Subject: Rack-carrying robots for our rental fleet

Hello,

We rent equipment to warehouses for their busy seasons. We need a laser-navigating mobile robot with a lifting, turning deck, which drives under a rack, picks it up and carries it off. We would take 200 a year. It should be a mid-priced machine: sound, with nothing fancy.

Our racks are about 900 mm square and weigh up to 400 kg loaded. Each stands on four corner legs, 750 mm clear between them both ways, with a flat underside 255 mm above the floor and a code label at its middle. The load's centre may be 900 mm up and 80 mm off the middle in any direction. The feet must rise at least 30 mm. Racks stand in tight rows, so a rack must keep its heading while the robot turns beneath it, inside a 1 m circle.

The floors are dry, dusty concrete at 5 to 40 °C, with labels at the pick-up points and joints that step up to 4 mm. Laden, we want 1.4 m/s on the straight, and 6 hours of mixed work on a charge. People walk in the same aisles, so it must meet ISO 3691-4.

Hirers are not gentle. Trolleys will hit it, and people will lean on the covers with 200 N. One person must be able to push a dead, empty unit aside. Our fitters must be able to change a worn drive wheel on site with hand tools. Our workshop hoist takes 150 kg, so please stay under that and give us somewhere to hook on.

You are a robot builder with your own metal shop. We won't pay for large moulds, and two fitters should be able to put a unit together without special machines.

Regards,
Fleet purchasing

---

**What the rack and the floor fix**

1. *Envelope.* The body with its bumpers is 844 × 644 mm and the lowered deck stands at 230 mm. That leaves 25 mm under the rack and 53 mm to the legs on each side. The drive axle is at mid-length, so the robot spins about its own centre. Its furthest corner sweeps a radius of 440 mm, and the legs' inner corners stand at 375 × √2 = 530 mm.

2. *Load cases.* Rack and robot weigh (400 + 130) × 9.81 = 5.2 kN. The lift raises the rack and 38 kg of its own parts, 4.3 kN. With the load 80 mm ahead, the front pair of lift rollers takes nine tenths of the rack as the lift starts.

**Keeping the drive wheels pressed down**

3. *Rockers, not springs.* Two drive wheels and four casters on a rigid frame would leave a drive wheel hanging over a hollow. Sprung drive wheels are the usual cure. But a 4 mm step under both front casters needs 1.5 kN × 15.6/28.5 = 820 N of push. At a grip of 0.4 the springs would have to press with 2.1 kN, and the empty robot weighs only 1.3 kN. So each drive wheel shares a rocker with the rear caster on its side, and its load grows with the rack's. The pivot is 115 mm behind the axle. With the weight at mid-length, the wheels carry 282/397 × 199/314 = 45% of it at rest. Their push acts 68 mm below the pivots and takes some 190 N off them, so the step needs 870 N from 2.1 kN of wheel load, a grip of 0.41. The rockers swing 2.5° each way, or 5 mm at the wheel.

4. *Drive.* A 1.27 N m servo with a 15:1 bevel-planetary gearbox gives 17 N m at the wheel, 47 N m at peak. At peak the two push with 2 × 47/0.075 = 1,250 N. The speed is 200 rpm × π × 0.15 m = 1.57 m/s. The bevel stage lets the motor lie along the body. The gearbox's output bearings sit inside the wheel and are rated at 4 kN, against at most about 1.7 kN of wheel load.

**Lifting 400 kg from a low start**

5. *Linked levers.* A scissor with 240 mm arms, folded to 40 mm, starts at 9.6° and needs 4.3/tan 9.6° = 25 kN. Four ball screws would fit, but they need a belt to keep them in step and a brake to hold the load. I use two cross shafts with four levers, joined by a tie link and rocked by one crank. The 70 mm roller arms swing 60° and rise 70 × sin 60° = 60.6 mm. The push rod needs 4.3 × 70/54.8 = 5.5 kN, about 5.7 with friction. The crank rests near dead centre at both ends, so the motor hardly feels the load there.

6. *Crank torque.* The stroke is nearly a sine, so the peak is about 4,300 N × 0.0305 m = 131 N m, or some 140 with friction. The 200:1 gearbox is rated at 160. An outer journal takes 64% of the rod's force, which leaves 2.1 kN on an output shaft rated for 6. Half a crank turn takes 2 s at full motor speed.

7. *A cocked pin.* The push rod and tie link act on opposite faces of the rear right lever. They cock its pin with (5.7 + 5.1) kN × 17 mm = 184 N m, or about 180 MPa at the eye's edges, when the load sits 80 mm ahead. So the right levers are 42CrMo4, bought hardened and tempered. The left ones are S355.

8. *Guiding.* Closed tracks on the rollers carry the load and also hold the carrier down. Four 20 mm rods in bronze bushes take the side loads. The bushes have about 0.3 mm of play, because the columns may lean a little and the aluminium carrier grows more with heat than the steel frame.

**Turning under a rack that stays still**

9. *Slewing ring.* A geared ball ring with a 240 mm bore carries the deck and leaves the middle open for the camera that reads the rack's label. A 200 W servo drives it at 50 × 140/20 = 350:1, which gives 0.64 × 350 × 0.8 = 179 N m and 51°/s. Turning a 900 mm rack at 1 rad/s² takes 400 × (0.9² + 0.9²)/12 = 54 N m. No cable enters the deck, so it turns without a stop.

**Seeing, stopping and being hit**

10. *Safety.* The lidar looks out between the low front hood and the deck. From full speed the robot stops in 1.57²/2 + 0.16 = 1.39 m, and the protective field reaches 1.6 m. With the load 80 mm ahead, this takes a grip of 0.38. Whether dusty concrete gives that must be measured; if it does not, the field must be lengthened. In reverse and in tight turns, where the lidar does not see the way, speed is held to 0.06 m/s and the bumpers do the stopping. With a rack on, that would fail in reverse: the rack reaches 28 mm past the bumpers at each end and 128 mm at each side, so its legs would touch someone first. So the safety relay gets the signals of both lift switches, and frees reversing only while the one for the lowered deck is on and the one for the raised deck is off. One stuck switch cannot free it with the deck up. The relay goes by the mean of the two wheels' speeds, which leaves the robot free to turn on the spot. A false start backwards with the full 1,250 N gains 1,250/530 × 0.03 = 0.07 m/s in the relay's 30 ms, and ends after about 4 mm. To go back, the robot turns half round beneath the rack and drives off forwards. In such a turn the deck keeps the rack still, and the robot's 440 mm sweep stays inside the rack's half-width of 450 mm. If the deck falls out of step, the wheels must stop; to be tested. Each servo drive has a braking resistor, so a stop does not depend on the battery accepting current.

11. *Skin.* Stainless skirts take the trolleys. They are screwed to brackets and stays on the base plate. The covers above are 3 mm ABS.

12. *Power and cables.* The battery holds 51.2 V × 20 Ah = 1,024 Wh. The heavy cables between battery and drives stay at the rear. Looms for the controls are clipped along both frame walls. Leads to the rockers cross over the pivots, where they move least, and those to the lift carrier hang in long bows.

**Making 200 a year**

- Frame and rockers: S355 plate, laser-cut and welded. Tenons locate the main frame plates. Column seats and pivot bores are machined after welding, because welding moves them.
- Shafts, pins, wheel rims and guide columns: turned. Crank, bearing housings, lift carrier and deck: milled.
- Front and rear covers and rear panel: thermoformed on low-cost tools.
- Wheel arches: moulded. One small tool serves both sides, as the left arch is the right one turned half round.
- Bought: motors, gearboxes, slewing ring, casters, bearings, cam followers, battery, drives, lidar, cameras and safety relay.

**Assembly and service**

1. Screw the guide columns to the painted frame. Fit the lift link by link, mostly from above, with its gearmotor through a door in the left side wall, and push the bearing housings in from outside.
2. Lower each rocker in tail first and pin it. Fit the casters.
3. Fit drives, battery, control tray and looms.
4. Lower the carrier, with its rods, into the bushes and on to the tracks. Tighten the rods once they have centred themselves, then fit the slewing ring.
5. Fit arches, skirts, covers, wheels and deck.

The wheel screws lie outside the hub cap, so a wheel comes off with its cap in place. The rear panel and cover slide off under the deck and bare the battery plug and fuses. Changing the battery itself means taking off the deck, which I accept.

**Check against the brief**

| Target | Verdict |
|---|---|
| 400 kg, 900 mm up, 80 mm off | Met, with laden starts held to 0.3 m/s² (see below). The hardest stop, by the brakes alone at 1.3 m/s², tips with about 510 N m against 1,150 N m about the front casters |
| Feet rise 30 mm | Met: 290.6 − 255 = 35.6 mm, about 34 with sag in the deck and lift |
| Fits under and between the legs | Met: 25 mm above, 53 mm each side |
| Rack keeps its heading; 1 m circle | Met: 0.88 m, but at the speed allowed in a tight row a quarter turn takes about 12 s |
| 1.4 m/s | Met: 1.57 m/s |
| 4 mm steps | From rest: not shown with a central load, which needs a grip of 0.41 on a dusty floor; missed with the load 80 mm ahead, which needs 1,320 N of the 1,250 available and a grip of 0.9. That load must arrive rolling, and so must the central one if the grip falls short; to be tested. Once stopped against a joint, the robot must by itself set the rack down, turn half round beneath it, carry it back, turn again and take a run. The same test must give the run's length, and show that the empty robot can turn against the joint |
| 6 hours | To be tested: it allows about 160 W on average, and the electronics can take 96 W |
| Under 150 kg, with lifting points | Met: about 130 kg by estimate, with four M10 eye-bolt threads reached through the deck |
| ISO 3691-4 | To be tested, with the bar on reversing with a rack and with turns beneath a raised one |
| Trolley knocks; 200 N on covers | To be tested |
| Pushed by one person | Missed with a flat pack, which must first be woken with the hand charger. Otherwise a key puts 24 V on the wheel brakes, and 5% of the charge is kept back for it; effort to be tested. For the flat pack, the key must switch a small 24 V battery of its own, exchangeable from outside, straight on to both wheel brakes; its size, its place and its wiring past the drives have to be worked out |
| Wheel change on site | Met: twelve M4 screws, with that side jacked up |
| Dust, 5 to 40 °C | Shaft bearings, lift rollers and slewing ring are sealed, the link bushes are not; to be tested, as are finding the way by the lidar and reading the floor labels through the pane in the base plate |
| No large moulds; two fitters | Met for injection moulds: the arch's is small. The forming tools for the covers and rear panel are large but low-cost. Assembly to be tested |
| Mid price | Not costed |

The weak side is rearward. The chassis tips about the rocker pivots, only 115 mm behind centre. With the load 80 mm behind, the rack holds the front down with 3,924 N × 35 mm = 137 N m, so laden starts are limited to 0.3 m/s², which takes about 110 N m of it. Full speed then takes 5 s. Reversing is a crawl, and is barred with a rack on.

The model that follows does not yet have the brake battery or the run-up at joints. Both hold up its release. The run-up is a matter of software, and must be settled in the trials first.

design.py (build123d, millimetres) builds the pieces and their assembly, and ends with product, the parts list, where each made piece names the folder of its shop programs. Its other words: bodies: what moves as one, the first standing still; joins: how the copies of a body hold; joints: a tree, each at 0 in the pose drawn; stops: copies that meet at the end of a range; loops: pins that close a linkage; couples: gears, screws, belts and cables; rolls: how it runs on the floor; cables: drawn only; order: each copy with the way it comes from, and how far; show: about six seconds of the product at work; along: threaded on before the wire is fixed; carries: the load of its use; yearly: how many are made in a year; spec: the ratings, loads, sizes and flows of such a product; drives: what moves each axis; tools: tool points with their payload; unit: two parts of one bought reducer or screw. Part 1 of 4:

FILE: design.py
"""Laser-guided lifting robot with a turning deck. It drives toward -X; its left side is -Y."""
import functools
import math

from build123d import *


# ---- Plan of the body: straight sides, a facet at each corner, an arc at each end
HALF_L, HALF_W, CLEARANCE = 410, 310, 23
END_R, END_ANGLE, LAND = 520, 28.5, 4
END_X = HALF_L - END_R
FACET_ANGLE, CORNER_R = 36, 40

# ---- Skirts, bumpers and the brackets behind them
SKIRT_T, SKIRT_TOP = 3, 63
BUMPER_Z, BUMPER_H, BUMPER_T, BUMPER_FROM = 42, 20, 12, 249
BUMPER_LEAD_X, BUMPER_LEAD_Z, BUMPER_LEAD_D = 251, 57, 5
BRACKET_X, SIDE_SCREW_PITCH, SKIRT_SCREW_Z, COVER_SCREW_Z = 167, 28, 49, 70
BRACKET_W, BRACKET_T, BRACKET_TOP, BRACKET_FOOT, BRACKET_SCREW = 44, 5, 77, 32, 24
STAY_ANGLE, STAY_SCREW_Z = 15, 57

# ---- Covers
WALL, SEAM, TRIM, COVER_FOOT = 3, 1, 20, 63.5
DRAFT = 1.2
HOOD_CREASE, HOOD_TOP, HOOD_CHAMFER = 152, 165, 45
REAR_CREASE, COVER_TOP, BAND_LEAN = 162, 213, 14
EDGE_R, CREASE_R, ROOT_R, CHEEK_R = 8, 12, 5, 5
TOWER_R, TOWER_DRAFT, TOWER_DROP = 264, 5, 1
WELL_R, COLLAR_R, COLLAR_TOP, COLLAR_SLOPE = 240, 244, 216, 30
HUMP_R, HUMP_INSET, HUMP_LEAN = 95, 2.5, 10
LEDGE_Z, LEDGE_W, SHELF_Z = 171, 28, 199
NOTCH_X, NOTCH_Y, NOTCH_R, NOTCH_DRAFT, NOTCH_LEAN = 331, 160, 20, 8, 16
HOOD_SCREW, NOTCH_SCREW = (-352, 138), (345, 171)
ANTENNA_AT, ANTENNA_D, ANTENNA_H, SOUNDER_AT = (-232, -178), 42, 38, (344, -95)
BUTTON_HOLE, BUTTON_ANGLE, BUTTON_Z, CONTACT_BLOCK, BLOCK_DEPTH, BLOCK_SOCKET = 22.5, -12, 110, (30, 30, 30), 40, 34
LEGEND_D, LEGEND_T = 60, 1
POST_W, POST_T, POST_Y, POST_FLANGE = 24, 4, 154, 26

# ---- Rear panel
PANEL_X, PANEL_TOP_W, PANEL_BEVEL = 339, 20, 62
RECESS_ANGLE, RECESS_Z, RECESS_W, RECESS_H, RECESS_DEPTH, RECESS_DRAFT, RECESS_R, RECESS_EDGE = 22.5, 129, 46, 50, 9, 10, 12, 4
LAMP_ANGLE, LAMP_SPAN, LAMP_Z, LAMP_H, LAMP_T = 22, 12, 84, 22, 2
CHARGE_W, CHARGE_H, CHARGE_Z, CHARGE_PROUD, CHARGE_SCREW_Y = 166, 50, 129, 5, 68
CONTACT_W, CONTACT_H, CONTACT_Y, CONTACT_T = 46, 30, 31, 3
TAB_W, TAB_H, SHELF_TAB_H, TAB_EDGE, LOW_TAB_ANGLE, HIGH_TAB_ANGLE = 18, 50, 22, 7, 12.5, 28
SERVICE_ANGLE, SERVICE_Z, SERVICE_DEPTH = 3.7, 83, 22  # brake key, reset button and charge socket

# ---- Wheels and arches
WHEEL_D, WHEEL_W, WHEEL_Y = 150, 45, 264
AXLE_Z = WHEEL_D / 2
RIM_D, TREAD_EDGE, WHEEL_PCD, WHEEL_SCREWS, WHEEL_PHASE, WHEEL_SINK = 124, 4, 100, 12, 17, 5
HUB_POCKET_D, HUB_POCKET, HUB_BORE, CROWN_D, CROWN_LAND = 112, 22, 50, 138, 6
CAP_D, CAP_T, CAP_PCD, CAP_HOLE = 86, 3, 68, 4
CAP_SEAT, CAP_THREAD = CAP_D + 0.6, 9
ARCH_R, ARCH_IN_R, ARCH_RING, ARCH_PROUD, ARCH_EDGE = 104, 83, 13, 1, 3
ARCH_T, ARCH_DRAFT, ARCH_BACK, ARCH_FOOT, ARCH_FOOT_W, ARCH_SCREW = 3, 1.2, 259, 4, 24, (95, 284)

# ---- Deck
DECK_TOP, DECK_T, DECK_EDGE = 230, 12, 0.5
DECK_PLAN = dict(half_l=386, half_w=286, end_r=620, end_angle=19.5, corner_r=70, facet=33)
OPENING_D, DECK_PCD, DECK_SINK = 260, 384, 19
WINDOW_X, WINDOW_L, WINDOW_W, WINDOW_R = 288, 66, 112, 7

# ---- Welded frame
THIN, THICK, TENON_L, TENON_H, TENON_PLAY = 6, 8, 24, 5, 0.2
FLOOR = CLEARANCE + THIN
FRAME_X, WING_Y, TONGUE_Y, TONGUE_INSET = 240, 304, 148, 4
WHEEL_NOTCH, ARCH_NOTCH, BASE_FILLET = (70, 232), (95, 296), 12
WALL_Y, WALL_TOP, WALL_STEP, NOSE_X, TAIL_X, CROSS_TOP = 156, 156, (120, 155), -280, 315, 120
WALL_OUT = WALL_Y + THICK
WALL_TENONS, CROSS_TENONS, CROSS_WINDOW = (-205, 60, 205), (-110, 110), (150, 44, 74)
DOOR_W, DOOR_TOP = 98, 126
LOOM_CLIPS, LOOM_Z, CLIP_HOLE, SADDLE, SADDLE_STEM = (-225, -110, 24, 116), 134, 8, (26, 16), 9.5
GUSSET_W, GUSSET_H, GUSSET_CUT = 72, 80, 16
PIN_ACCESS, KEY_ACCESS, SUPPORT_REAR, SUPPORT_TOP = 22, 13, 48, 102
RELIEF_H, MOUNT_RELIEF, SUPPORT_RELIEF, MOUNT_TENON, SUPPORT_TENON = 2, 102, 52, 75, 42
FLOOR_RIB_TOP, FLOOR_RIB_END, FLOOR_RIB_STEP, HORN_Y, HORN_TOP = 62, 47, (105, 130), (15, 55, 80, 88), 109
PIVOT_RIB_T, PIVOT_RIB_X, PIVOT_RIB_END, PIVOT_RIB_STEP = 12, (95, 182), 45, (78, 96)
SHELF_Y, SHELF_FINGER, SPUR_TOP = (152, 252), 24, 104
SHELF_TOP = CROSS_TOP + THIN
TAIL_PLATE_X, TAIL_PLATE_W, TAIL_PLATE_TOP, TAIL_TENONS = 378, 160, 156, (-50, 50)

# ---- Rockers and casters
# Each rocker joins a drive wheel to the rear caster, and the chassis stands on the two pivots and the front casters, which take the pitch of every stop.
# The load's centre may be 1000 high and 100 off the deck's, any way round. In a stop at 1.3 m/s2 the rear casters then keep 390 N, and they stay down to 200 ahead;
# laden, it gathers speed at 0.3 m/s2, which leaves 100 N on the front ones.
PIVOT_X, PIVOT_Z, PIVOT_D, PIVOT_TIP, ROCK = 115, 68, 20, 16, 2.5
ROCKER_Y, ROCKER_T, ROCKER_TOP, SADDLE_HALF, SADDLE_FOOT, ROCKER_R = 238, 12, 128, 67, 37, 8
CABLE_TIE_AT, CABLE_TIE_D = (42, 118), 5
ROCKER_ARM_Y, ROCKER_ARM_TOP, ROCKER_ARM_KNEE, ROCKER_ARM_TIP = 184, 110, 190, (312, 6)
BOSS_D, BOSS_RING, BUSH_D, BUSH_L, BUSH_FLANGE, END_PLAY = 34, 46, 24, 20, (30, 2), 0.5
LUG_Y, LUG_TOP, SEAT_T, SEAT_TOP, SEAT_R, RIB_PITCH, RIB_TOP, LEAD_IN = 258, 88, 10, 83, 16, 44, 49, 0.5
PIN_END, KEEPER_T, KEEPER_W, KEEPER_H, KEEPER_ROOT, KEEPER_PITCH = 273, 4, 40, 17, 15, 24
KEEPER_GROOVE, GROOVE_SUNK = 5, 0.8  # the pin's groove starts inside the lug, so that the keeper lies flat on any welded frame
BUFFER_D, BUFFER_H, BUFFER_X = 16, 15, (-84, 215)
CASTER_X, CASTER_Y, CASTER_H, CASTER_PLATE, CASTER_HOLES = 298, 206, 88, 70, 52
CASTER_D, CASTER_W, CASTER_TRACK, CASTER_TRAIL, CASTER_T = 65, 15, 20, 16, 4  # the wheels sweep R51, and clear frame and skirt by 5 or more at the rocker's stops
PAD_T, PAD_SQ, PAD_R, PAD_LAP = 10, 76, 10, 6
PAD_TOP = CASTER_H + PAD_T

# ---- Servo motors and gearboxes (60 flange: pilot 50, four holes on 70, shaft 14)
MOTOR_SQ, MOTOR_PILOT, MOTOR_PCD, MOTOR_SHAFT, MOTOR_FLANGE = 60, 50, 70, 14, 7
BIG_MOTOR_L, SMALL_MOTOR_L, OUTLET_AT, OUTLET_BACK = 125, 100, (11, 37), 30
WHEEL_RATIO, LIFT_RATIO, TURN_RATIO = 15, 200, 50
BEVEL_Y, BEVEL_REACH, UNIT_NECK, UNIT_FLANGE, UNIT_HOLES, DRUM_D = 206, 55, 64, (128, 76, 10), (110, 56), 110
LIFT_SQ, LIFT_GEAR_L, LIFT_PILOT, LIFT_PCD, MOUNT_Y = 90, 107, 70, 100, 65
TURN_AXIS_Z, TURN_REACH, TURN_SHAFT = 100, 48, 16

# ---- Lift
SHAFT_X, SHAFT_Z, SHAFT_D, JOURNAL_D, JOURNAL_FILLET, HUB_CHAMFER = (-175, 70), 120, 30, 25, 1, 1.2
BEARING_D, BEARING_W, BEARING_Y = 52, 15, 140  # 6205
HOUSING_SQ, HOUSING_T, HOUSING_D, HOUSING_HOLES, HOUSING_RELIEF = 70, 9, 62, 54, (44, 3)
LEVER_Y, LEVER_T, LEVER_L, ARM_L, ARM_ANGLE, HUB_R, TIP_R = 114, 20, 70, 60, -120, 24, 14
KEY_W, KEY_H, KEY_SUNK, KEYWAY_TO, KEY_PLAY = 8, 7, 4, 15.8, 0.02  # DIN 6885
SPLINE_MODULE, SPLINE_TEETH, SPLINE_PLAY = 1.25, 18, 0.04  # DIN 5480 W 25 x 1.25 x 18: 37 MPa on the flanks at 160 N m
THROW, ROD_L, ROD_SLOPE, CRANK_T, CRANK_HUB, CHEEK_T, CRANK_BRIDGE = 30, 105, 6, 25, 28, 8, 15
FLAG_R, FLAG_EDGES, FLAG_ROOT, LIFT_SWITCH_AT, LIFT_SWITCH_L = 44, (-27, 39), 9, (35, 14), 35
STUB_D, STUB_PLAY, STUB_FLANGE, STUB_PCD, CRANK_BUSH = 25, 0.03, (48, 3), 37, 28
LINK_T, LINK_EYE, LINK_W, LINK_PIN, LINK_BUSH, LINK_GAP = 12, 14, 18, 16, 18, 1
CLIP_D, CLIP_ROOT, CLIP_T, PIN_TIP, PIN_PRESS, PIN_SEAT, LINK_PLAY, PIN_HEAD = 23, 12, 1.3, 2.5, 0.035, 12, 0.03, (19, 3)
HEAD_PLAY, CLIP_PLAY = 0.1, 0.4  # over a stack of links and lever that are each faced to 0.05
ROLLER_D, ROLLER_W, ROLLER_STUD, STUD_L, STUD_THREAD, ROLLER_CHEEK = 26, 12, 10, 23, 12, (17, 0.6)  # KR26
NUT_STEP, NUT_ROOM, STUD_PLAY = 6, 15, 0.02
TRACK_T, TRACK_FROM, TRACK_TO, TRACK_LIP, TRACK_PLAY, TRACK_ROOT_R, TRACK_SCREWS = 12, -20, 97, 12, 0.2, 7, (33, 79)
TRACK_WAY, TRACK_SADDLE, SADDLE_RISE, TRACK_HOOK, TRACK_SUNK, TRACK_POCKET, TRACK_LEAD = (20, 85), 16, 1.5, 8, 3, 12.5, 1.5
GUIDE_AT, GUIDE_D, GUIDE_L, GUIDE_SUNK, GUIDE_BUSH_L, GUIDE_HEAD = (139, 66), 20, 100, 2.5, 25, 6.5
GUIDE_PLAY, GUIDE_FLOAT, GUIDE_PRESS, GREASE_GROOVE = 0.3, 0.5, 0.04, (21.5, 4)
GUIDE_THREAD, TRACK_THREAD, SEAT_PLAY = 18, 17, 0.04
EYE_THREAD, EYE_PCD = 10, 180  # for eye bolts DIN 580 M10: shank 17, collar 25, eye 45, 230 kg each
COLUMN_D, COLUMN_H, COLUMN_FOOT, COLUMN_PCD, COLUMN_PILOT, COLUMN_BORE, COLUMN_SEAT = 36, 123, (60, 11), 46, (30, 4), 22, (62, 1)
CARRIER_Z, CARRIER_T, CARRIER_R, CARRIER_W, CARRIER_CORNER = 155, 15, 235, 292, 15
GUARD_T, GUARD_Z, GUARD_TOP, GUARD_PLAY, GUARD_ANGLE, GUARD_SCREW_Z, GUARD_THREAD = 2, 149, 215, 0.1, 25, 163, 10
GUARD_NOTCH_ANGLE, GUARD_NOTCH_W, GUARD_NOTCH_TOP = 42, 50, 158
CABLE_HOLE_AT, CABLE_HOLE_D = (0, -60), 16
STROKE = 61
ARM_PIN = (ARM_L * math.cos(math.radians(ARM_ANGLE)), ARM_L * math.sin(math.radians(ARM_ANGLE)))
CRANK_X = SHAFT_X[1] + ARM_PIN[0] - (ROD_L - THROW) * math.cos(math.radians(ROD_SLOPE))
CRANK_Z = SHAFT_Z + ARM_PIN[1] + (ROD_L - THROW) * math.sin(math.radians(ROD_SLOPE))
ROD_Y = LEVER_Y - LINK_GAP - LINK_T
TIE_Y = LEVER_Y + LEVER_T + LINK_GAP
CRANK_Y = ROD_Y - LINK_GAP - CRANK_T
CRANK_L = LEVER_Y + CHEEK_T - CRANK_Y
SUPPORT_Y = CRANK_Y + CRANK_L + LINK_GAP
TRACK_Y = LEVER_Y - 2 - TRACK_T
CARRIER_TOP = CARRIER_Z + CARRIER_T

# ---- Deck turn
MODULE, RING_TEETH, PINION_TEETH, BACKLASH = 2.5, 140, 20, 0.15
PINION_X = MODULE * (RING_TEETH + PINION_TEETH) / 2
RING_BORE, RING_RACE, RING_H, RING_STEP, RING_LAND, INNER_PCD, OUTER_PCD = 240, 286, 29, 4, 338, 262, 316
PINION_W, PINION_KEY, PINION_KEYWAY = 22, 5, 10.3
DOWEL_D, DOWEL_L, DOWEL_PLAY, DOWEL_SLOT = 6, 20, 0.03, 10
SPACER_D, SPACER_T = 410, 15
SPACER_Z = DECK_TOP - DECK_T - SPACER_T

# ---- Electrics
BATTERY, BATTERY_X, BATTERY_PAD, PAD_FREE = (132, 286, 134), 309, 4, 6
STRAP_X, STRAP_W, STRAP_T, STRAP_Y, STRAP_FOOT, STRAP_SCREWS = 281, 70, 4, 168, 32, ((257, 190), (298, 190))
STRAP_PAD_W = 40
STRAP_TOP = FLOOR + BATTERY[2] + BATTERY_PAD + STRAP_T
BATTERY_SOCKET_AT, BATTERY_SOCKET, PLUG_L, PLUG_TONGUE, PLUG_GRIP = (341, -14), (37, 48, 18), 32, (31, 16, 12), 0.04
FUSE_AT, FUSE_BODY, FUSE_EARS, SWITCHGEAR_FOOT = (297, 85), (32, 90, 32), 102, 4
CONTACTOR_AT, CONTACTOR_D, CONTACTOR_H, CONTACTOR_HOOD, CONTACTOR_EARS, COIL_Z = (276, 223), 42, 58, (42, 24, 14), 54, 38
DUCT_X, DUCT, DUCT_T, DUCT_MOUTH, DUCT_SCREWS = 263, (30, 300, 30), 2, 10, 240
DRIVE_AT, DRIVE_BODY, DRIVE_EARS = (211, 250), (34, 100, 104), 46
RESISTOR_AT, RESISTOR_BODY, RESISTOR_FOOT, RESISTOR_HOLES = (164, 240), (14, 50, 16), (30, 10, 2), (21.4, 39.7)
TRAY_T, TRAY_X, TRAY_Y, TRAY_CUT, TRAY_SCREWS = 3, (-386, -243), 146, 26, ((-254, 135), (-254, -135))
TRAY_TOP = FLOOR + TRAY_T
COMPUTER_AT, COMPUTER_BODY, COMPUTER_EARS = (-262, 66), (38, 100, 72), 112
SAFETY_AT, SAFETY_BODY, SAFETY_EARS = (-304.5, 66), (45, 99, 72), 112
CONVERTER_AT, CONVERTER_BODY, CONVERTER_EARS = (-357, 0), (58, 61, 24), 72
BOARD_AT, BOARD, BOARD_HOLES, BOARD_LIFT = (-283, -66), (72, 110, 1.6), (64, 102), 8
BOARD_PLUGS = {"lift down": (27, -38), "lift up": (27, -25), "left lamp": (27, -12), "sounder": (27, -1), "charge": (27, 10), "home": (27, 23), "right lamp": (27, 37),
               "supply": (-27, 37), "safety": (-27, 22), "computer": (-27, 4)}
LIDAR_X, LIDAR_Z, LIDAR_SQ, LIDAR_BODY_H, LIDAR_D, LIDAR_TOP, LIDAR_HOLES = -355, 124, 60, 34, 54, 210, 44
LIDAR_HOLE, LIDAR_PLUGS = LIDAR_D + 4, 10
STAND_W, STAND_T, STAND_Y, STAND_FOOT, STAND_HOLES = 54, 3, 50, 27, (36, 134)
CAMERA_BODY, CAMERA_EARS, FLOOR_CAMERA_X, FLOOR_CAMERA_TOP = (40, 40, 24), 54, 32, 140
FLOOR_WINDOW, PANE, PANE_R = (88, 72), (96, 80, 3), 11  # the camera sees 111 x 91 of the floor, from 23 ahead of the turning centre
PERCH_W, PERCH_T, PERCH_LEG, PERCH_FOOT, PERCH_REACH, PERCH_SCREW = 40, 3, -46, -76, 36, (10, -65)
SWITCH_D, SWITCH_GAP, HOME_ANGLE, HOME_MARK = 12, 2, -12, 18

# ---- Metric screws: pitch, clearance hole, counterbore
PITCH = {3: 0.5, 4: 0.7, 5: 0.8, 6: 1, 8: 1.25, 10: 1.5}
CLEAR = {3: 3.4, 4: 4.5, 5: 5.5, 6: 6.6, 8: 9}
COUNTERBORE = {4: 8, 5: 10, 6: 11, 8: 14}
SUNK_HEAD = 2.24  # ISO 10642, over the thread


def sin(degrees):
    return math.sin(math.radians(degrees))


def cos(degrees):
    return math.cos(math.radians(degrees))


def tan(degrees):
    return math.tan(math.radians(degrees))


def bolt_circle(radius, count, start=0):
    return [(radius * cos(start + 360 * k / count), radius * sin(start + 360 * k / count)) for k in range(count)]


def grid(across, along=None):
    return [(i * across / 2, j * (along or across) / 2) for i, j in ((1, 1), (-1, 1), (-1, -1), (1, -1))]


def level(part, z):
    """The edges that lie wholly at this height."""
    return [e for e in part.edges() if all(abs((e @ t).Z - z) < 1e-3 for t in (0, 0.3, 0.6, 1))]


LOW, HIGH = (Align.CENTER, Align.CENTER, Align.MIN), (Align.CENTER, Align.CENTER, Align.MAX)
STANDING, HANGING = (Align.CENTER, Align.MIN), (Align.CENTER, Align.MAX)
SIDES = (-1, 1)  # left, right


def both(point):
    """A place on each side of the centre line."""
    return [(point[0], side * point[1]) for side in SIDES]


def on_top(points, z):
    return Locations(*[(x, y, z) for x, y in points])


def blind_thread(d, depth):
    Hole(d / 2, depth)
    Hole((d - PITCH[d]) / 2, depth + 2 * PITCH[d])


def sunk_hole(d, depth):
    CounterBoreHole(CLEAR[d] / 2, COUNTERBORE[d] / 2, depth)


def tenons(places, foot):
    """Tenons under an upright plate, which stand in the base plate's slots."""
    with Locations(*[(u, foot) for u in places]):
        Rectangle(TENON_L, TENON_H, align=HANGING)


def turned(*points):
    """The half section (radius, z) of a round piece."""
    with BuildSketch(Plane.XZ) as half:
        Polygon(*points, align=None)
    return half.sketch


def keyed_bore(d, width, to, angle=0):
    Circle(d / 2, mode=Mode.SUBTRACT)
    Rectangle(to, width + KEY_PLAY, rotation=angle, align=(Align.MIN, Align.CENTER), mode=Mode.SUBTRACT)


# ======================================================================== outside

def quarter(inset=0, half_l=HALF_L, half_w=HALF_W, end_r=END_R, end_angle=END_ANGLE, corner_r=CORNER_R, facet=FACET_ANGLE):
    """A quarter of the plan, from the nose round to the side: the ends of the arc, the land, the first corner, the facet and the second corner."""
    def way(angle):
        return Vector(cos(angle), sin(angle))
    hub, r = Vector(half_l - end_r, 0), corner_r - inset
    first = hub + way(end_angle) * (end_r - corner_r) + way(end_angle + 90) * LAND
    second = first + way(180 - facet) * ((half_w - corner_r - first.Y) / sin(facet))
    return [hub + way(end_angle) * (end_r - inset), first + way(end_angle) * r, first + way(90 - facet) * r, second + way(90 - facet) * r, second + way(90) * r]


def plan(inset=0, **sizes):
    a, b, c, d, e = quarter(inset, **sizes)
    corner, end = sizes.get("corner_r", CORNER_R) - inset, sizes.get("end_r", END_R) - inset
    with BuildSketch() as sketch:
        with BuildLine():
            Line(a, b)
            RadiusArc(b, c, -corner)
            Line(c, d)
            RadiusArc(d, e, -corner)
            mirror(about=Plane.YZ)
            Line(e, (-e.X, e.Y))
            mirror(about=Plane.XZ)
            RadiusArc((a.X, -a.Y), a, -end)
            RadiusArc((-a.X, a.Y), (-a.X, -a.Y), -end)
        make_face()
    return sketch.sketch


def creases(part):
    """The sharp edges above the foot."""
    normals = {}
    for face in part.faces():
        for edge in face.edges():
            normals.setdefault(edge, []).append(face.normal_at(edge @ 0.5))
    return [e for e, n in normals.items() if len(n) == 2 and (e @ 0.5).Z > COVER_FOOT and n[0].get_angle(n[1]) > 4]


@functools.cache
def drum(skin, crease, lean, top):
    """The plan raised with draft to a crease, and leaning in from there to the top; skin: how far under the outer face."""
    knee = crease - skin * tan((lean + DRAFT) / 2)
    with BuildPart() as body:
        extrude(Pos(0, 0, COVER_FOOT - TRIM) * plan(skin), knee - COVER_FOOT + TRIM, dir=(0, 0, 1))
        draft(faces().filter_by(Plane.XY, reverse=True), Plane.XY.offset(BRACKET_TOP), DRAFT)
        with BuildPart() as band:
            extrude(body.faces().sort_by(Axis.Z)[-1], top - skin - knee)
            draft(band.faces().filter_by(Plane.XY, reverse=True), Plane.XY.offset(knee), lean)
        fillet(level(body, knee), CREASE_R - skin)
        fillet(level(body, top - skin), EDGE_R - skin)
    return body.part


def collar(skin):
    """A low ramp round the lift well, which closes up to the raised gear guard"""
    radius, rise = COLLAR_R - skin * tan(COLLAR_SLOPE / 2), COLLAR_TOP - COVER_TOP + 2 * TOWER_DROP
    with BuildPart(mode=Mode.PRIVATE) as ramp:
        with Locations((0, 0, COLLAR_TOP - skin)):
            Cone(radius + rise / tan(COLLAR_SLOPE), radius, rise, align=HIGH)
    return ramp.part


@functools.cache
def front_form(skin):
    """Low hood, round tower over the lift, and a hump over each wheel."""
    floor, top = HOOD_TOP - skin, COVER_TOP - skin
    side, shoulder = HALF_W - HUMP_INSET - skin / cos(HUMP_LEAN), HOOD_CREASE - CREASE_R / 2
    with BuildPart() as hump:
        with BuildSketch(Plane.XZ):
            with Locations((0, COVER_TOP - HUMP_R)):
                Circle(HUMP_R - skin)
        extrude(amount=HALF_W, both=True)
        with BuildSketch(Plane.YZ):
            with Locations((0, shoulder - TRIM)):
                Trapezoid(2 * (side + TRIM * tan(HUMP_LEAN)), HUMP_R + TRIM, 90 - HUMP_LEAN, align=(Align.CENTER, Align.MIN))
        extrude(amount=2 * HUMP_R, both=True, mode=Mode.INTERSECT)
        fillet(edges().filter_by(GeomType.ELLIPSE), EDGE_R - skin)
        split(bisect_by=Plane.XY.offset(shoulder))
    with BuildPart() as form:
        add(drum(skin, HOOD_CREASE, HOOD_CHAMFER, HOOD_TOP))
        root, crown = TOWER_R - skin / cos(TOWER_DRAFT) + skin * tan(TOWER_DRAFT), top - TOWER_DROP
        with Locations((0, 0, floor)):
            Cone(root, root - (crown - floor) * tan(TOWER_DRAFT), crown - floor, align=LOW)
        fillet(level(form, crown), EDGE_R - skin)
        fillet([e for e in level(form, floor) if e.is_closed], ROOT_R + skin)
        add(hump.part)
        fillet(creases(form.part), ROOT_R + skin)
        add(collar(skin))
    return form.part


@functools.cache
def rear_form(skin):
    """Tall section that steps down at its end to a shelf and a ledge, which leaves a notch at each corner."""
    floor, wall = LEDGE_Z - skin, skin / cos(NOTCH_DRAFT) - skin * tan(NOTCH_DRAFT)
    with BuildPart() as shelf:
        with BuildSketch(Plane.XY.offset(floor)):
            with Locations((END_X, 0)):
                Circle(END_R - LEDGE_W - wall)
            Rectangle(2 * HALF_L, 2 * (NOTCH_Y - wall), align=(Align.MIN, Align.CENTER), mode=Mode.INTERSECT)
            fillet(vertices(), NOTCH_R - wall)
        extrude(amount=SHELF_Z - LEDGE_Z)
        draft(faces().filter_by(Plane.XY, reverse=True), Plane.XY.offset(floor), NOTCH_DRAFT)
        fillet(level(shelf, SHELF_Z - skin), EDGE_R - skin)
    with BuildPart() as steps:
        back = NOTCH_X - skin / cos(NOTCH_LEAN) + skin * tan(NOTCH_LEAN)
        with BuildSketch(Plane.XZ):
            Polygon((-2 * HALF_L, 0), (2 * HALF_L, 0), (2 * HALF_L, floor), (back, floor), (back - floor * tan(NOTCH_LEAN), 2 * floor), (-2 * HALF_L, 2 * floor), align=None)
        extrude(amount=HALF_W + TRIM, both=True)
        add(shelf.part)
        fillet([e for e in creases(steps.part) if abs((e @ 0.5).Y) < HALF_W and 0 < (e @ 0.5).X < HALF_L and (e @ 0.5).Z < COVER_TOP], ROOT_R + skin)
    with BuildPart() as form:
        add(drum(skin, REAR_CREASE, BAND_LEAN, COVER_TOP))
        add(steps.part, mode=Mode.INTERSECT)
        fillet(creases(form.part), CHEEK_R - skin)
        add(collar(skin))
    return form.part


def wall_r(z, skin=0):
    """Radius of the end wall at a height."""
    return END_R - skin - (z - BRACKET_TOP) * tan(DRAFT)


def on_end(angle, radius, z, tilt=0):
    """A plane on the rear end, facing outward, with its x level; tilt: how far it looks up."""
    return Plane((END_X + radius * cos(angle), radius * sin(angle), z), (-sin(angle), cos(angle), 0), (cos(angle) * cos(tilt), sin(angle) * cos(tilt), sin(tilt)))


def on_nose():
    """Where the stop button stands on the front end: its whole head is clear of the cover, and 6 behind the bumper's nose."""
    return Plane(Rot(0, 0, 180) * on_end(BUTTON_ANGLE, wall_r(BUTTON_Z), BUTTON_Z, DRAFT).location)


def on_tail(k):
    """Under the charge plate: the brake key (-1), the reset button (0) and the charge socket (1)."""
    return on_end(k * SERVICE_ANGLE, wall_r(SERVICE_Z), SERVICE_Z, DRAFT)


def arch_cut():
    with BuildSketch(Plane.XZ) as cut:
        with Locations((0, AXLE_Z)):
            Circle(ARCH_R + SEAM)
            Rectangle(2 * (ARCH_R + SEAM), AXLE_Z, align=HANGING)
    return cut.sketch


def side_screws(end, z):
    """Where the screws pass through a side wall; end: -1 front, 1 rear."""
    return [Plane((end * (BRACKET_X + k * SIDE_SCREW_PITCH / 2), side * HALF_W, z), (1, 0, 0), (0, side, 0)) for side in SIDES for k in (-1, 1)]


def cover_shell(form, end):
    """One end's formed skin, trimmed at the seam, the foot, the lift well and the arches."""
    with BuildPart() as shell:
        add(form(0))
        add(form(WALL), mode=Mode.SUBTRACT)
        with Locations((end * (HALF_L + SEAM / 2), 0, COVER_FOOT)):
            Box(2 * HALF_L, 3 * HALF_W, COVER_TOP, align=LOW, mode=Mode.INTERSECT)
        with Locations((0, 0, LEDGE_Z)):
            Cylinder(WELL_R, COVER_TOP, align=LOW, mode=Mode.SUBTRACT)
        extrude(arch_cut(), HALF_W + TRIM, both=True, mode=Mode.SUBTRACT)
        with Locations(*side_screws(end, COVER_SCREW_Z)):
            Cylinder(CLEAR[6] / 2, 4 * WALL, mode=Mode.SUBTRACT)
    return shell.part


def make_front_cover():
    with BuildPart() as cover:
        add(cover_shell(front_form, -1))
        for points, d in (([(LIDAR_X, 0)], LIDAR_HOLE), ([ANTENNA_AT], SWITCH_D + 0.5), (both(HOOD_SCREW), CLEAR[6])):
            with on_top(points, HOOD_TOP):
                Hole(d / 2, 2 * WALL)
        with Locations(on_nose()):
            Cylinder(BUTTON_HOLE / 2, 4 * WALL, mode=Mode.SUBTRACT)
    return cover.part


def panel_room(gap):
    """The plan of what the rear panel takes of the skin."""
    with BuildSketch() as room:
        with Locations((PANEL_X - gap, 0)):
            Rectangle(HALF_L, 2 * HALF_W, align=(Align.MIN, Align.CENTER))
        with Locations((END_X, 0)):
            Circle(END_R - PANEL_TOP_W - gap, mode=Mode.SUBTRACT)
    return room.sketch


def make_rear_cover():
    with BuildPart() as cover:
        add(cover_shell(rear_form, 1))
        extrude(panel_room(SEAM), COVER_TOP, dir=(0, 0, 1), mode=Mode.SUBTRACT)
        with on_top(both(NOTCH_SCREW), LEDGE_Z):
            Hole(CLEAR[6] / 2, 2 * WALL)
        with on_top([SOUNDER_AT], SHELF_Z):
            Hole(BUTTON_HOLE / 2, 2 * WALL)
    return cover.part


def recess_floor(side, skin=0):
    return on_end(side * RECESS_ANGLE, END_R - RECESS_DEPTH - skin, RECESS_Z)


@functools.cache
def panel_form(skin):
    """The end wall with its bevelled top, and a recess at each side; it leaves its tool along X."""
    knee, foot = REAR_CREASE - skin * tan((PANEL_BEVEL + DRAFT) / 2), COVER_FOOT - TRIM
    rise = (END_R - PANEL_X + END_X + TRIM) / tan(PANEL_BEVEL)
    with BuildPart() as form:
        with BuildSketch(Plane.XZ.shift_origin((END_X, 0, 0))):
            Polygon((0, foot - rise), (wall_r(foot, skin) - rise * tan(PANEL_BEVEL), foot - rise), (wall_r(foot, skin), foot), (wall_r(knee, skin), knee),
                    (wall_r(knee, skin) - rise * tan(PANEL_BEVEL), knee + rise), (0, knee + rise), align=None)
            fillet(vertices().group_by(Axis.X)[-2:][0] + vertices().group_by(Axis.X)[-1], CHEEK_R - skin)
        revolve(axis=Axis((END_X, 0, 0), (0, 0, 1)))
        split(bisect_by=Plane.YZ.offset(PANEL_X - TRIM / 2))
        for side in SIDES:
            floor, grown = recess_floor(side), skin / cos(RECESS_DRAFT)
            with BuildPart(mode=Mode.PRIVATE) as dent:
                with BuildSketch(Plane.YZ.offset(floor.origin.X - TRIM)):
                    with Locations((floor.origin.Y, floor.origin.Z)):
                        RectangleRounded(RECESS_W + 2 * grown, RECESS_H + 2 * grown, RECESS_R + grown)
                extrude(amount=3 * TRIM)
                draft(dent.faces().filter_by(Plane.YZ, reverse=True), Plane.YZ.offset(floor.origin.X + RECESS_DEPTH), -RECESS_DRAFT)
                split(bisect_by=recess_floor(side, skin))
                fillet(dent.faces().filter_by(floor).edges(), WALL + skin)
            add(dent.part, mode=Mode.SUBTRACT)
        fillet([e for e in creases(form.part) if (e @ 0.5).X > PANEL_X and abs((e @ 0.5).Z - RECESS_Z) < RECESS_H], RECESS_EDGE - skin)
    return form.part


def tab_screws():
    """Angle and height of the screws that hold the rear panel."""
    return [(side * angle, top - TAB_EDGE) for angle, top in ((LOW_TAB_ANGLE, FLOOR + TAB_H), (HIGH_TAB_ANGLE, SHELF_TOP + SHELF_TAB_H)) for side in SIDES]


def panel_holes():
    """Plane and diameter of each round hole: screws, lamp leads, switches."""
    return ([(on_end(a, wall_r(z), z), CLEAR[6]) for a, z in tab_screws()] + [(on_end(side * (LAMP_ANGLE - LAMP_SPAN / 2 + 1), wall_r(LAMP_Z), LAMP_Z), CLEAR[6]) for side in SIDES]
            + [(recess_floor(side), BUTTON_HOLE) for side in SIDES] + [(on_tail(k), BUTTON_HOLE) for k in (-1, 0, 1)])


def charge_window(gap):
    with BuildSketch() as window:
        RectangleRounded(CHARGE_W + 2 * gap, CHARGE_H + 2 * gap, 6 + gap)
    return window.sketch


def make_rear_panel():
    with BuildPart() as panel:
        add(panel_form(0))
        add(panel_form(WALL), mode=Mode.SUBTRACT)
        extrude(Pos(0, 0, COVER_FOOT) * panel_room(0), COVER_TOP, dir=(0, 0, 1), mode=Mode.INTERSECT)
        extrude(Plane.YZ.offset(TAIL_PLATE_X) * Pos(0, CHARGE_Z) * charge_window(SEAM), 2 * TRIM, dir=(1, 0, 0), mode=Mode.SUBTRACT)
        for plane, d in panel_holes():
            with Locations(plane):
                Cylinder(d / 2, 3 * WALL, mode=Mode.SUBTRACT)
    return panel.part


def make_skirt():
    """Wraps one end, from arch to arch."""
    with BuildPart() as skirt:
        with BuildSketch(Plane.XY.offset(CLEARANCE)):
            add(plan())
            add(plan(SKIRT_T), mode=Mode.SUBTRACT)
            split(bisect_by=Plane.YZ)
        extrude(amount=SKIRT_TOP - CLEARANCE, dir=(0, 0, 1))
        with Locations(Plane.XZ.shift_origin((0, 0, AXLE_Z))):
            Cylinder(ARCH_R + SEAM, 3 * HALF_W, mode=Mode.SUBTRACT)
        with Locations(*side_screws(1, SKIRT_SCREW_Z)):
            Cylinder(CLEAR[6] / 2, 4 * WALL, mode=Mode.SUBTRACT)
        with Locations(Plane.XZ.shift_origin((BUMPER_LEAD_X, 0, BUMPER_LEAD_Z))):
            Cylinder(BUMPER_LEAD_D / 2, 3 * HALF_W, mode=Mode.SUBTRACT)
        with Locations(*[on_end(side * STAY_ANGLE, END_R, STAY_SCREW_Z) for side in SIDES]):
            Cylinder(CLEAR[5] / 2, 4 * WALL, mode=Mode.SUBTRACT)
    return skirt.part


def make_bumper():
    """Safety edge: a rubber strip with a contact element."""
    with BuildPart() as strip:
        with BuildSketch(Plane.XY.offset(BUMPER_Z)):
            add(plan(-BUMPER_T))
        extrude(amount=BUMPER_H / 2, both=True)
        fillet(level(strip, BUMPER_Z - BUMPER_H / 2) + level(strip, BUMPER_Z + BUMPER_H / 2), BUMPER_H / 2 - 2)
        extrude(plan(), SKIRT_TOP, dir=(0, 0, 1), mode=Mode.SUBTRACT)
        split(bisect_by=Plane.YZ.offset(BUMPER_FROM))
    return strip.part


ARCH_FACE = HALF_W + ARCH_PROUD
ARCH_SOLE = Plane((0, ARCH_FACE - ARCH_RING, FLOOR), (1, 0, 0), (0, sin(ARCH_DRAFT / 2), cos(ARCH_DRAFT / 2)))
AXLE = Axis((0, 0, AXLE_Z), (0, 1, 0))


def arch_ring(*section, skin=0):
    """A section (radius, depth behind the face) turned about the axle, and cut back where the cover leans in."""
    with BuildPart() as ring:
        with BuildSketch(Plane.XY.offset(AXLE_Z)):
            Polygon(*[(r, ARCH_FACE - depth) for r, depth in section], align=None)
        revolve(axis=AXLE)
        split(bisect_by=Plane((0, ARCH_FACE, HOOD_CREASE + CREASE_R), (1, 0, 0), (0, -cos(BAND_LEAN * 2), -sin(BAND_LEAN * 2))).offset(skin))
        split(bisect_by=Plane.XY.offset(CLEARANCE))
    return ring.part


def arch_groove():
    """The hollow behind the ring's face."""
    lean = (ARCH_RING - ARCH_T) * tan(ARCH_DRAFT)
    return arch_ring((ARCH_IN_R + ARCH_T + lean, ARCH_T), (ARCH_R - ARCH_T - lean, ARCH_T), (ARCH_R - ARCH_T, ARCH_RING), (ARCH_IN_R + ARCH_T, ARCH_RING), skin=ARCH_T)


def arch_feet():
    """A bar across both feet, drafted above and below."""
    slope, root = tan(ARCH_DRAFT / 2), ARCH_FACE - ARCH_RING
    ends = (ARCH_FACE - ARCH_T, root - ARCH_FOOT_W)
    with BuildPart() as bar:
        with BuildSketch(Plane.YZ):
            Polygon(*[(y, FLOOR + ARCH_FOOT + (y - ARCH_SCREW[1]) * slope) for y in ends], *[(y, FLOOR + (root - y) * slope) for y in ends[::-1]], align=None)
        extrude(amount=ARCH_R - 1, both=True)
    return bar.part


def make_arch(holes=True):
    """The right one as it stands: a ring that follows the cover's lean, a liner behind it and two feet."""
    depth, slope, root = ARCH_FACE - ARCH_BACK, tan(ARCH_DRAFT), ARCH_FACE - ARCH_RING
    mouth, throat = ARCH_IN_R + (ARCH_RING - ARCH_EDGE) * slope, ARCH_IN_R - (depth - ARCH_RING) * slope
    with BuildPart() as arch:
        add(arch_ring((ARCH_IN_R, ARCH_RING), (ARCH_IN_R + ARCH_T, ARCH_RING), (throat + ARCH_T, depth), (throat, depth)))
        split(bisect_by=ARCH_SOLE)
        add(split(arch_feet(), Plane.XZ.offset(-root), mode=Mode.PRIVATE))
        add(arch_ring((0, ARCH_RING), (ARCH_IN_R, ARCH_RING), (throat, depth), (0, depth)), mode=Mode.SUBTRACT)
        add(arch_ring((mouth + ARCH_EDGE, 0), (ARCH_R - ARCH_RING * slope, 0), (ARCH_R, ARCH_RING), (ARCH_IN_R, ARCH_RING), (mouth, ARCH_EDGE)))
        with BuildPart(mode=Mode.SUBTRACT):
            add(arch_groove())
            add(arch_feet(), mode=Mode.SUBTRACT)
        if holes:
            with on_top([(k * ARCH_SCREW[0], ARCH_SCREW[1]) for k in (-1, 1)], FLOOR + 2 * ARCH_FOOT):
                Hole(CLEAR[5] / 2, 2 * ARCH_FOOT)
    return arch.part


def deck_outline():
    return plan(**DECK_PLAN)


def deck_window():
    with BuildSketch() as window:
        with Locations((WINDOW_X, 0)):
            RectangleRounded(WINDOW_L, WINDOW_W, WINDOW_R)
    return window.sketch


def make_deck():
    with BuildPart() as deck:
        with BuildSketch():
            add(deck_outline())
            Circle(OPENING_D / 2, mode=Mode.SUBTRACT)
            add(deck_window(), mode=Mode.SUBTRACT)
        extrude(amount=DECK_T, dir=(0, 0, 1))
        chamfer(level(deck, DECK_T) + level(deck, 0), DECK_EDGE)
        with on_top(bolt_circle(DECK_PCD / 2, 8), DECK_T):
            CounterSinkHole(CLEAR[8] / 2, DECK_SINK / 2, counter_sink_angle=90)
    return deck.part


def rim_section():
    """The tread is cast round the crown, which is knurled, left bare of paint, blasted and primed, and then turned true."""
    half = [(0, 0), (RIM_D / 2, 0), (RIM_D / 2, CROWN_LAND), (CROWN_D / 2 - 1, CROWN_LAND), (CROWN_D / 2, CROWN_LAND + 1)]
    return turned(*half, *[(r, WHEEL_W - z) for r, z in reversed(half)])


def make_wheel_rim():
    """Its outer face looks along +Z."""
    with BuildPart() as rim:
        revolve(rim_section(), Axis.Z)
        Cylinder(HUB_POCKET_D / 2, HUB_POCKET, align=LOW, mode=Mode.SUBTRACT)
        with Locations((0, 0, WHEEL_W)):
            CounterBoreHole(HUB_BORE / 2, CAP_SEAT / 2, CAP_T)
        chamfer([e for e in level(rim, 0) + level(rim, HUB_POCKET) if e.radius in (HUB_POCKET_D / 2, HUB_BORE / 2) and (e.radius < RIM_D / 4 or (e @ 0).Z < 1)], 1)
        with on_top(bolt_circle(WHEEL_PCD / 2, WHEEL_SCREWS, WHEEL_PHASE), WHEEL_W):
            sunk_hole(4, WHEEL_SINK)
        with on_top(bolt_circle(CAP_PCD / 2, 3, 180), WHEEL_W - CAP_T):
            blind_thread(3, CAP_THREAD)
    return rim.part


def make_tread():
    with BuildPart() as tread:
        Cylinder(WHEEL_D / 2, WHEEL_W, align=LOW)
        fillet(edges().filter_by(GeomType.CIRCLE), TREAD_EDGE)
        revolve(rim_section(), Axis.Z, mode=Mode.SUBTRACT)
    return tread.part


def hub_cap_blank():
    with BuildSketch() as blank:
        Circle(CAP_D / 2)
        Circle(CAP_HOLE / 2, mode=Mode.SUBTRACT)
    return blank.sketch


def make_hub_cap():
    with BuildPart() as cap:
        extrude(hub_cap_blank(), CAP_T)
        with on_top(bolt_circle(CAP_PCD / 2, 3, 180), CAP_T):
            CounterSinkHole(CLEAR[3] / 2, 3 * SUNK_HEAD / 2, counter_sink_angle=90)
    return cap.part


# ======================================================================== welded frame
# Upright plates are drawn with their y as the height above the floor.

MOUNT_W = LIFT_SQ + 2 * THIN + 4
GUIDES = grid(2 * GUIDE_AT[0], 2 * GUIDE_AT[1])
COLUMN_SCREWS = [(x + u, y + v) for x, y in GUIDES for u, v in bolt_circle(COLUMN_PCD / 2, 3, 180 * (x > 0))]
BRACKET_SCREWS = [(end * BRACKET_X + k * SIDE_SCREW_PITCH / 2, side * (HALF_W - WALL - BRACKET_SCREW)) for end in (-1, 1) for side in SIDES for k in (-1, 1)]
ARCH_SCREWS = [(k * ARCH_SCREW[0], side * ARCH_SCREW[1]) for side in SIDES for k in (-1, 1)]
BUFFERS = [(x, side * (y + ROCKER_T / 2)) for side in SIDES for x, y in zip(BUFFER_X, (ROCKER_Y, ROCKER_ARM_Y))]
DRIVE_SCREWS = [(x + k * DRIVE_EARS / 2, y) for x, y in both(DRIVE_AT) for k in (-1, 1)]
RESISTOR_SCREWS = [(x + u, y + v) for x, y in both(RESISTOR_AT) for u, v in grid(*RESISTOR_HOLES)[::2]]
PERCH_SCREWS = [(FLOOR_CAMERA_X + k * PERCH_SCREW[0], PERCH_SCREW[1]) for k in (-1, 1)]
BASE_THREADS = {6: BUFFERS, 5: COLUMN_SCREWS + BRACKET_SCREWS + ARCH_SCREWS + both(HOOD_SCREW) + list(TRAY_SCREWS) + PERCH_SCREWS, 4: DRIVE_SCREWS, 3: RESISTOR_SCREWS}
FLOOR_RIB_X = CRANK_X - MOUNT_W / 2 - THIN - THICK / 2
LUG_RIBS = [(PIVOT_X + k * RIB_PITCH / 2, side * (WALL_OUT + LUG_Y) / 2) for side in SIDES for k in (-1, 1)]


def base_slots():
    """Middle, length along X and length along Y of the slot for each tenon."""
    return ([((x, side * (WALL_Y + THICK / 2)), TENON_L, THICK) for x in WALL_TENONS for side in SIDES]
            + [((end * (FRAME_X - THIN / 2), y), THIN, TENON_L) for y in CROSS_TENONS for end in (-1, 1)]
            + [(at, TENON_L, THICK) for at in both((PIVOT_X, LUG_Y + THICK / 2)) + [(CRANK_X + MOUNT_TENON, MOUNT_Y + THICK / 2), (CRANK_X - SUPPORT_TENON, SUPPORT_Y + THICK / 2)]]
            + [(at, THICK, TENON_L) for at in LUG_RIBS]
            + [((FLOOR_RIB_X, y), THICK, TENON_L) for y in CROSS_TENONS]
            + [((x, y), PIVOT_RIB_T, TENON_L) for x in PIVOT_RIB_X for y in CROSS_TENONS]
            + [((TAIL_PLATE_X + THIN / 2, y), THIN, TENON_L) for y in TAIL_TENONS])


def base_blank(stock=0):
    with BuildSketch() as blank:
        Rectangle(2 * FRAME_X, 2 * WING_Y)
        Rectangle(2 * HALF_L, 2 * TONGUE_Y)
        add(plan(TONGUE_INSET), mode=Mode.INTERSECT)
        for half, start in (WHEEL_NOTCH, ARCH_NOTCH):
            with Locations(*both((0, start + HALF_W / 2))):
                Rectangle(2 * half, HALF_W, mode=Mode.SUBTRACT)
        fillet(vertices().filter_by(lambda v: abs(v.Y) < ARCH_NOTCH[1] - 1), BASE_FILLET)
        for at, length, width in base_slots():
            with Locations(at):
                Rectangle(length + TENON_PLAY, width + TENON_PLAY, mode=Mode.SUBTRACT)
        with Locations(*GUIDES):
            Circle((COLUMN_PILOT[0] + SEAT_PLAY) / 2 - stock, mode=Mode.SUBTRACT)
        with Locations((FLOOR_CAMERA_X, 0)):
            RectangleRounded(*FLOOR_WINDOW, PANE_R - 3, mode=Mode.SUBTRACT)
        with Locations(*TRAY_UNIT_SCREWS, *STAND_SCREWS):  # room for the tips of the tray's screws
            Circle(THIN / 2, mode=Mode.SUBTRACT)
    return blank.sketch


def pane_outline(gap=0):
    with BuildSketch() as outline:
        with Locations((FLOOR_CAMERA_X, 0)):
            RectangleRounded(PANE[0] + 2 * gap, PANE[1] + 2 * gap, PANE_R + gap)
    return outline.sketch


def make_base_plate():
    """The four column seats and their pilot holes are milled in one set-up of the welded frame, with the rebate of the camera's pane."""
    with BuildPart() as plate:
        extrude(base_blank(), THIN, dir=(0, 0, 1))
        for d, points in BASE_THREADS.items():
            with on_top(points, THIN):
                Hole(d / 2)
        with on_top(GUIDES, THIN):
            Hole(COLUMN_SEAT[0] / 2, COLUMN_SEAT[1])
        extrude(Pos(0, 0, THIN) * pane_outline(0.5), PANE[2], dir=(0, 0, -1), mode=Mode.SUBTRACT)
    return plate.part


HOUSING_SCREWS = [(x + u, SHAFT_Z + v) for x in SHAFT_X for u, v in grid(HOUSING_HOLES)]
ARM_PINS = [(x + ARM_PIN[0], SHAFT_Z + ARM_PIN[1]) for x in SHAFT_X]


def side_wall_blank(stock=0):
    """With a door for the lift gearmotor, holes for the long pin and the pivot's reamer, a step for the cables, a nose that carries the front caster,
    and a tail under the shelf, whose spur holds the notch bracket."""
    spur = NOTCH_SCREW[0] + POST_W / 2
    with BuildSketch() as blank:
        Polygon((-FRAME_X, FLOOR), (FRAME_X, FLOOR), (FRAME_X, CASTER_H), (spur, CASTER_H), (spur, SPUR_TOP), (TAIL_X, SPUR_TOP), (TAIL_X, CROSS_TOP),
                (WALL_STEP[1], CROSS_TOP), (WALL_STEP[0], WALL_TOP), (-FRAME_X, WALL_TOP), (-FRAME_X, CROSS_TOP), (-FRAME_X - TRIM, CROSS_TOP),
                (NOSE_X, PAD_TOP + THICK), (NOSE_X, PAD_TOP), (-FRAME_X, PAD_TOP), align=None)
        with Locations((CRANK_X, DOOR_TOP)):
            RectangleRounded(DOOR_W, DOOR_TOP, 4, align=HANGING, mode=Mode.SUBTRACT)
        tenons(WALL_TENONS, FLOOR)
        with Locations(*[(x, SHAFT_Z) for x in SHAFT_X]):
            Circle(HOUSING_D / 2 - stock, mode=Mode.SUBTRACT)
        with Locations(*[(x, LOOM_Z) for x in LOOM_CLIPS]):
            Circle(CLIP_HOLE / 2, mode=Mode.SUBTRACT)
        with Locations(ARM_PINS[1], (PIVOT_X, PIVOT_Z)):
            Circle(PIN_ACCESS / 2, mode=Mode.SUBTRACT)
    return blank.sketch


def make_side_wall():
    with BuildPart() as wall:
        extrude(side_wall_blank(), THICK, dir=(0, 0, 1))
        with on_top(HOUSING_SCREWS, THICK):
            Hole(6 / 2)
    return wall.part

def cross_wall_blank():
    with BuildSketch() as blank:
        with Locations((0, FLOOR)):
            Rectangle(2 * WALL_Y, CROSS_TOP - FLOOR, align=STANDING)
        tenons(CROSS_TENONS, FLOOR)
        with Locations((0, CROSS_WINDOW[2])):
            RectangleRounded(*CROSS_WINDOW[:2], 15, mode=Mode.SUBTRACT)
    return blank.sketch


def make_cross_wall():
    with BuildPart() as wall:
        extrude(cross_wall_blank(), THIN)
    return wall.part


def lift_mount_blank(stock=0):
    """It spans from the floor rib to the first pivot rib. Its foot is relieved across the gearbox's flange and the crank, so that no weld lies beside them."""
    half, tail = MOUNT_W / 2 + THIN, PIVOT_RIB_X[0] - PIVOT_RIB_T / 2 - CRANK_X
    with BuildSketch() as blank:
        Polygon((-half, FLOOR), (tail, FLOOR), (tail, FLOOR_RIB_TOP), (half, CRANK_Z), (half, DOOR_TOP), (-half, DOOR_TOP), align=None)
        fillet(vertices().filter_by(lambda v: v.Y > FLOOR_RIB_TOP + 1), THICK)
        with Locations((0, FLOOR)):
            Rectangle(MOUNT_RELIEF, 2 * RELIEF_H, mode=Mode.SUBTRACT)
        tenons([MOUNT_TENON], FLOOR)
        with Locations((0, CRANK_Z)):
            Circle(LIFT_PILOT / 2 - stock, mode=Mode.SUBTRACT)
    return blank.sketch


def make_lift_mount():
    with BuildPart() as mount:
        extrude(lift_mount_blank(), THICK)
        with on_top([(u, CRANK_Z + v) for u, v in bolt_circle(LIFT_PCD / 2, 4, 45)], THICK):
            Hole(CLEAR[6] / 2)
    return mount.part


LIFT_SWITCHES = [(k * LIFT_SWITCH_AT[0], CRANK_Z + LIFT_SWITCH_AT[1]) for k in (1, -1)]  # down, up
STUB_HOLES = bolt_circle(STUB_PCD / 2, 3, -90)
STUB_SCREWS = [(u, CRANK_Z + v) for u, v in STUB_HOLES]


def crank_support_blank():
    """Its x points to the front, where it meets the floor rib; the gearbox's lower screws pass through it. Its foot is relieved where the crank sweeps low, so that no weld lies there."""
    with BuildSketch() as blank:
        with Locations((-SUPPORT_REAR, FLOOR)):
            Rectangle(SUPPORT_REAR + MOUNT_W / 2 + THIN, SUPPORT_TOP - FLOOR, align=(Align.MIN, Align.MIN))
        fillet(vertices().group_by(Axis.Y)[-1], THICK)
        with Locations((0, FLOOR)):
            Rectangle(SUPPORT_RELIEF, 2 * RELIEF_H, mode=Mode.SUBTRACT)
        tenons([SUPPORT_TENON], FLOOR)
        with Locations(*[(u, CRANK_Z + v) for u, v in bolt_circle(LIFT_PCD / 2, 4, 45) if v < 0]):
            Circle(KEY_ACCESS / 2, mode=Mode.SUBTRACT)
    return blank.sketch


def make_crank_support():
    """Holds the crank's outer bearing, which takes over half of the push rod's 5.7 kN off the gearbox, and both lift switches."""
    with BuildPart() as support:
        extrude(crank_support_blank(), THICK)
        with Locations((0, CRANK_Z, THICK)):
            CounterSinkHole(STUB_D / 2, STUB_D / 2 + LEAD_IN, counter_sink_angle=90)
        for points, d in ((STUB_SCREWS, 4), (LIFT_SWITCHES, SWITCH_D)):
            with on_top(points, THICK):
                Hole(d / 2)
    return support.part


def gusset_blank():
    with BuildSketch() as blank:
        Rectangle(GUSSET_W, GUSSET_H, align=(Align.MIN, Align.MIN))
        chamfer(vertices().group_by(Axis.X)[-1].sort_by(Axis.Y)[-1], GUSSET_CUT)
    return blank.sketch


def make_gusset():
    with BuildPart() as gusset:
        extrude(gusset_blank(), THIN)
    return gusset.part


FRONT_CASTER_SCREWS = [(u - CASTER_X, CASTER_Y + v) for u, v in grid(CASTER_HOLES)]


def front_pad_blank():
    """The right one, in the plan of the body. It lies under the side wall's nose, and against the gusset."""
    with BuildSketch() as blank:
        with Locations((-FRAME_X, WALL_Y - PAD_LAP)):
            Rectangle(CASTER_X + PAD_SQ / 2 - FRAME_X, CASTER_Y + PAD_SQ / 2 - WALL_Y + PAD_LAP, align=(Align.MAX, Align.MIN))
        fillet(vertices().group_by(Axis.X)[0], PAD_R)
    return blank.sketch


def make_front_pad():
    with BuildPart() as pad:
        extrude(front_pad_blank(), PAD_T, dir=(0, 0, 1))
        with on_top(FRONT_CASTER_SCREWS, PAD_T):
            Hole(8 / 2)
    return pad.part


CONTACTOR_SCREWS = [(CONTACTOR_AT[0] + k * CONTACTOR_EARS / 2, CONTACTOR_AT[1]) for k in (-1, 1)]
SHELF_THREADS = {6: list(STRAP_SCREWS), 4: CONTACTOR_SCREWS}


def shelf_blank():
    """The right one, in the plan of the body. Over the swinging rear caster it carries a contactor and a foot of the battery strap, and its finger a tab of the rear panel."""
    with BuildSketch() as blank:
        with Locations((FRAME_X, SHELF_Y[1])):
            Rectangle(TAIL_X - FRAME_X, SHELF_Y[1] - SHELF_Y[0], align=(Align.MIN, Align.MAX))
            Rectangle(HALF_L, SHELF_FINGER, align=(Align.MIN, Align.MAX))
        fillet(vertices(), 3)
        with Locations((END_X, 0)):
            Circle(wall_r(SHELF_TOP, WALL + 1), mode=Mode.INTERSECT)
    return blank.sketch


def make_shelf():
    with BuildPart() as shelf:
        extrude(shelf_blank(), THIN, dir=(0, 0, 1))
        for d, points in SHELF_THREADS.items():
            with on_top(points, THIN):
                Hole(d / 2)
    return shelf.part


KEEPER_Z = PIVOT_Z - KEEPER_ROOT / 2 - 0.3 - KEEPER_H / 2
KEEPER_SCREWS = [(k * KEEPER_PITCH / 2, KEEPER_Z) for k in (-1, 1)]


def pivot_lug_blank():
    with BuildSketch() as blank:
        with Locations((0, FLOOR)):
            Rectangle(RIB_PITCH + THICK, LUG_TOP - FLOOR, align=STANDING)
        fillet(vertices().group_by(Axis.Y)[-1], TRIM)
        tenons([0], FLOOR)
    return blank.sketch


def make_pivot_lug():
    with BuildPart() as lug:
        extrude(pivot_lug_blank(), THICK)
        with Locations((0, PIVOT_Z, THICK)):
            CounterSinkHole(PIVOT_D / 2, PIVOT_D / 2 + LEAD_IN, counter_sink_angle=90)
        with on_top(KEEPER_SCREWS, THICK):
            Hole(5 / 2)
    return lug.part


def pivot_seat_blank():
    with BuildSketch() as blank:
        with Locations((0, FLOOR)):
            Rectangle(RIB_PITCH - THICK, SEAT_TOP - FLOOR, align=STANDING)
        fillet(vertices().group_by(Axis.Y)[-1], SEAT_R)
    return blank.sketch


def make_pivot_seat():
    """Takes the pivot pin's tip, between the two ribs; it stands proud of the bearing housing above it."""
    with BuildPart() as seat:
        extrude(pivot_seat_blank(), SEAT_T)
        with Locations((0, PIVOT_Z, SEAT_T)):
            CounterSinkHole(PIVOT_TIP / 2, PIVOT_TIP / 2 + LEAD_IN, counter_sink_angle=90)
    return seat.part


def lug_rib_blank():
    with BuildSketch() as blank:
        with Locations((0, FLOOR)):
            Rectangle(LUG_Y - WALL_OUT, RIB_TOP - FLOOR, align=STANDING)
        tenons([0], FLOOR)
    return blank.sketch


def make_lug_rib():
    with BuildPart() as rib:
        extrude(lug_rib_blank(), THICK)
    return rib.part


def rib_blank(end, step, horn=()):
    """A rib from wall to wall, whose ends step down to pass under the levers and links."""
    with BuildSketch() as blank:
        half = [(WALL_Y, FLOOR), (WALL_Y, end), (step[1], end), (step[0], FLOOR_RIB_TOP)]
        Polygon(*half, *horn, *[(-y, z) for y, z in reversed(half)], align=None)
        fillet(vertices().filter_by(lambda v: abs(v.X) < WALL_Y - 1), THICK)
        tenons(CROSS_TENONS, FLOOR)
    return blank.sketch


def floor_rib_blank():
    return rib_blank(FLOOR_RIB_END, FLOOR_RIB_STEP, zip(reversed(HORN_Y), (FLOOR_RIB_TOP, HORN_TOP, HORN_TOP, FLOOR_RIB_TOP)))


def make_floor_rib():
    """It braces the crank support, and its horn the lift mount, 14 from the gearbox's flange."""
    with BuildPart() as rib:
        extrude(floor_rib_blank(), THICK, dir=(0, 0, 1))
    return rib.part


def pivot_rib_blank():
    return rib_blank(PIVOT_RIB_END, PIVOT_RIB_STEP)


def make_pivot_rib():
    """Two of them and the rear cross wall carry the moment of the pivots, 180 N m, across the frame."""
    with BuildPart() as rib:
        extrude(pivot_rib_blank(), PIVOT_RIB_T, dir=(0, 0, 1))
    return rib.part


CHARGE_SCREWS = [(side * CHARGE_SCREW_Y, CHARGE_Z) for side in SIDES]
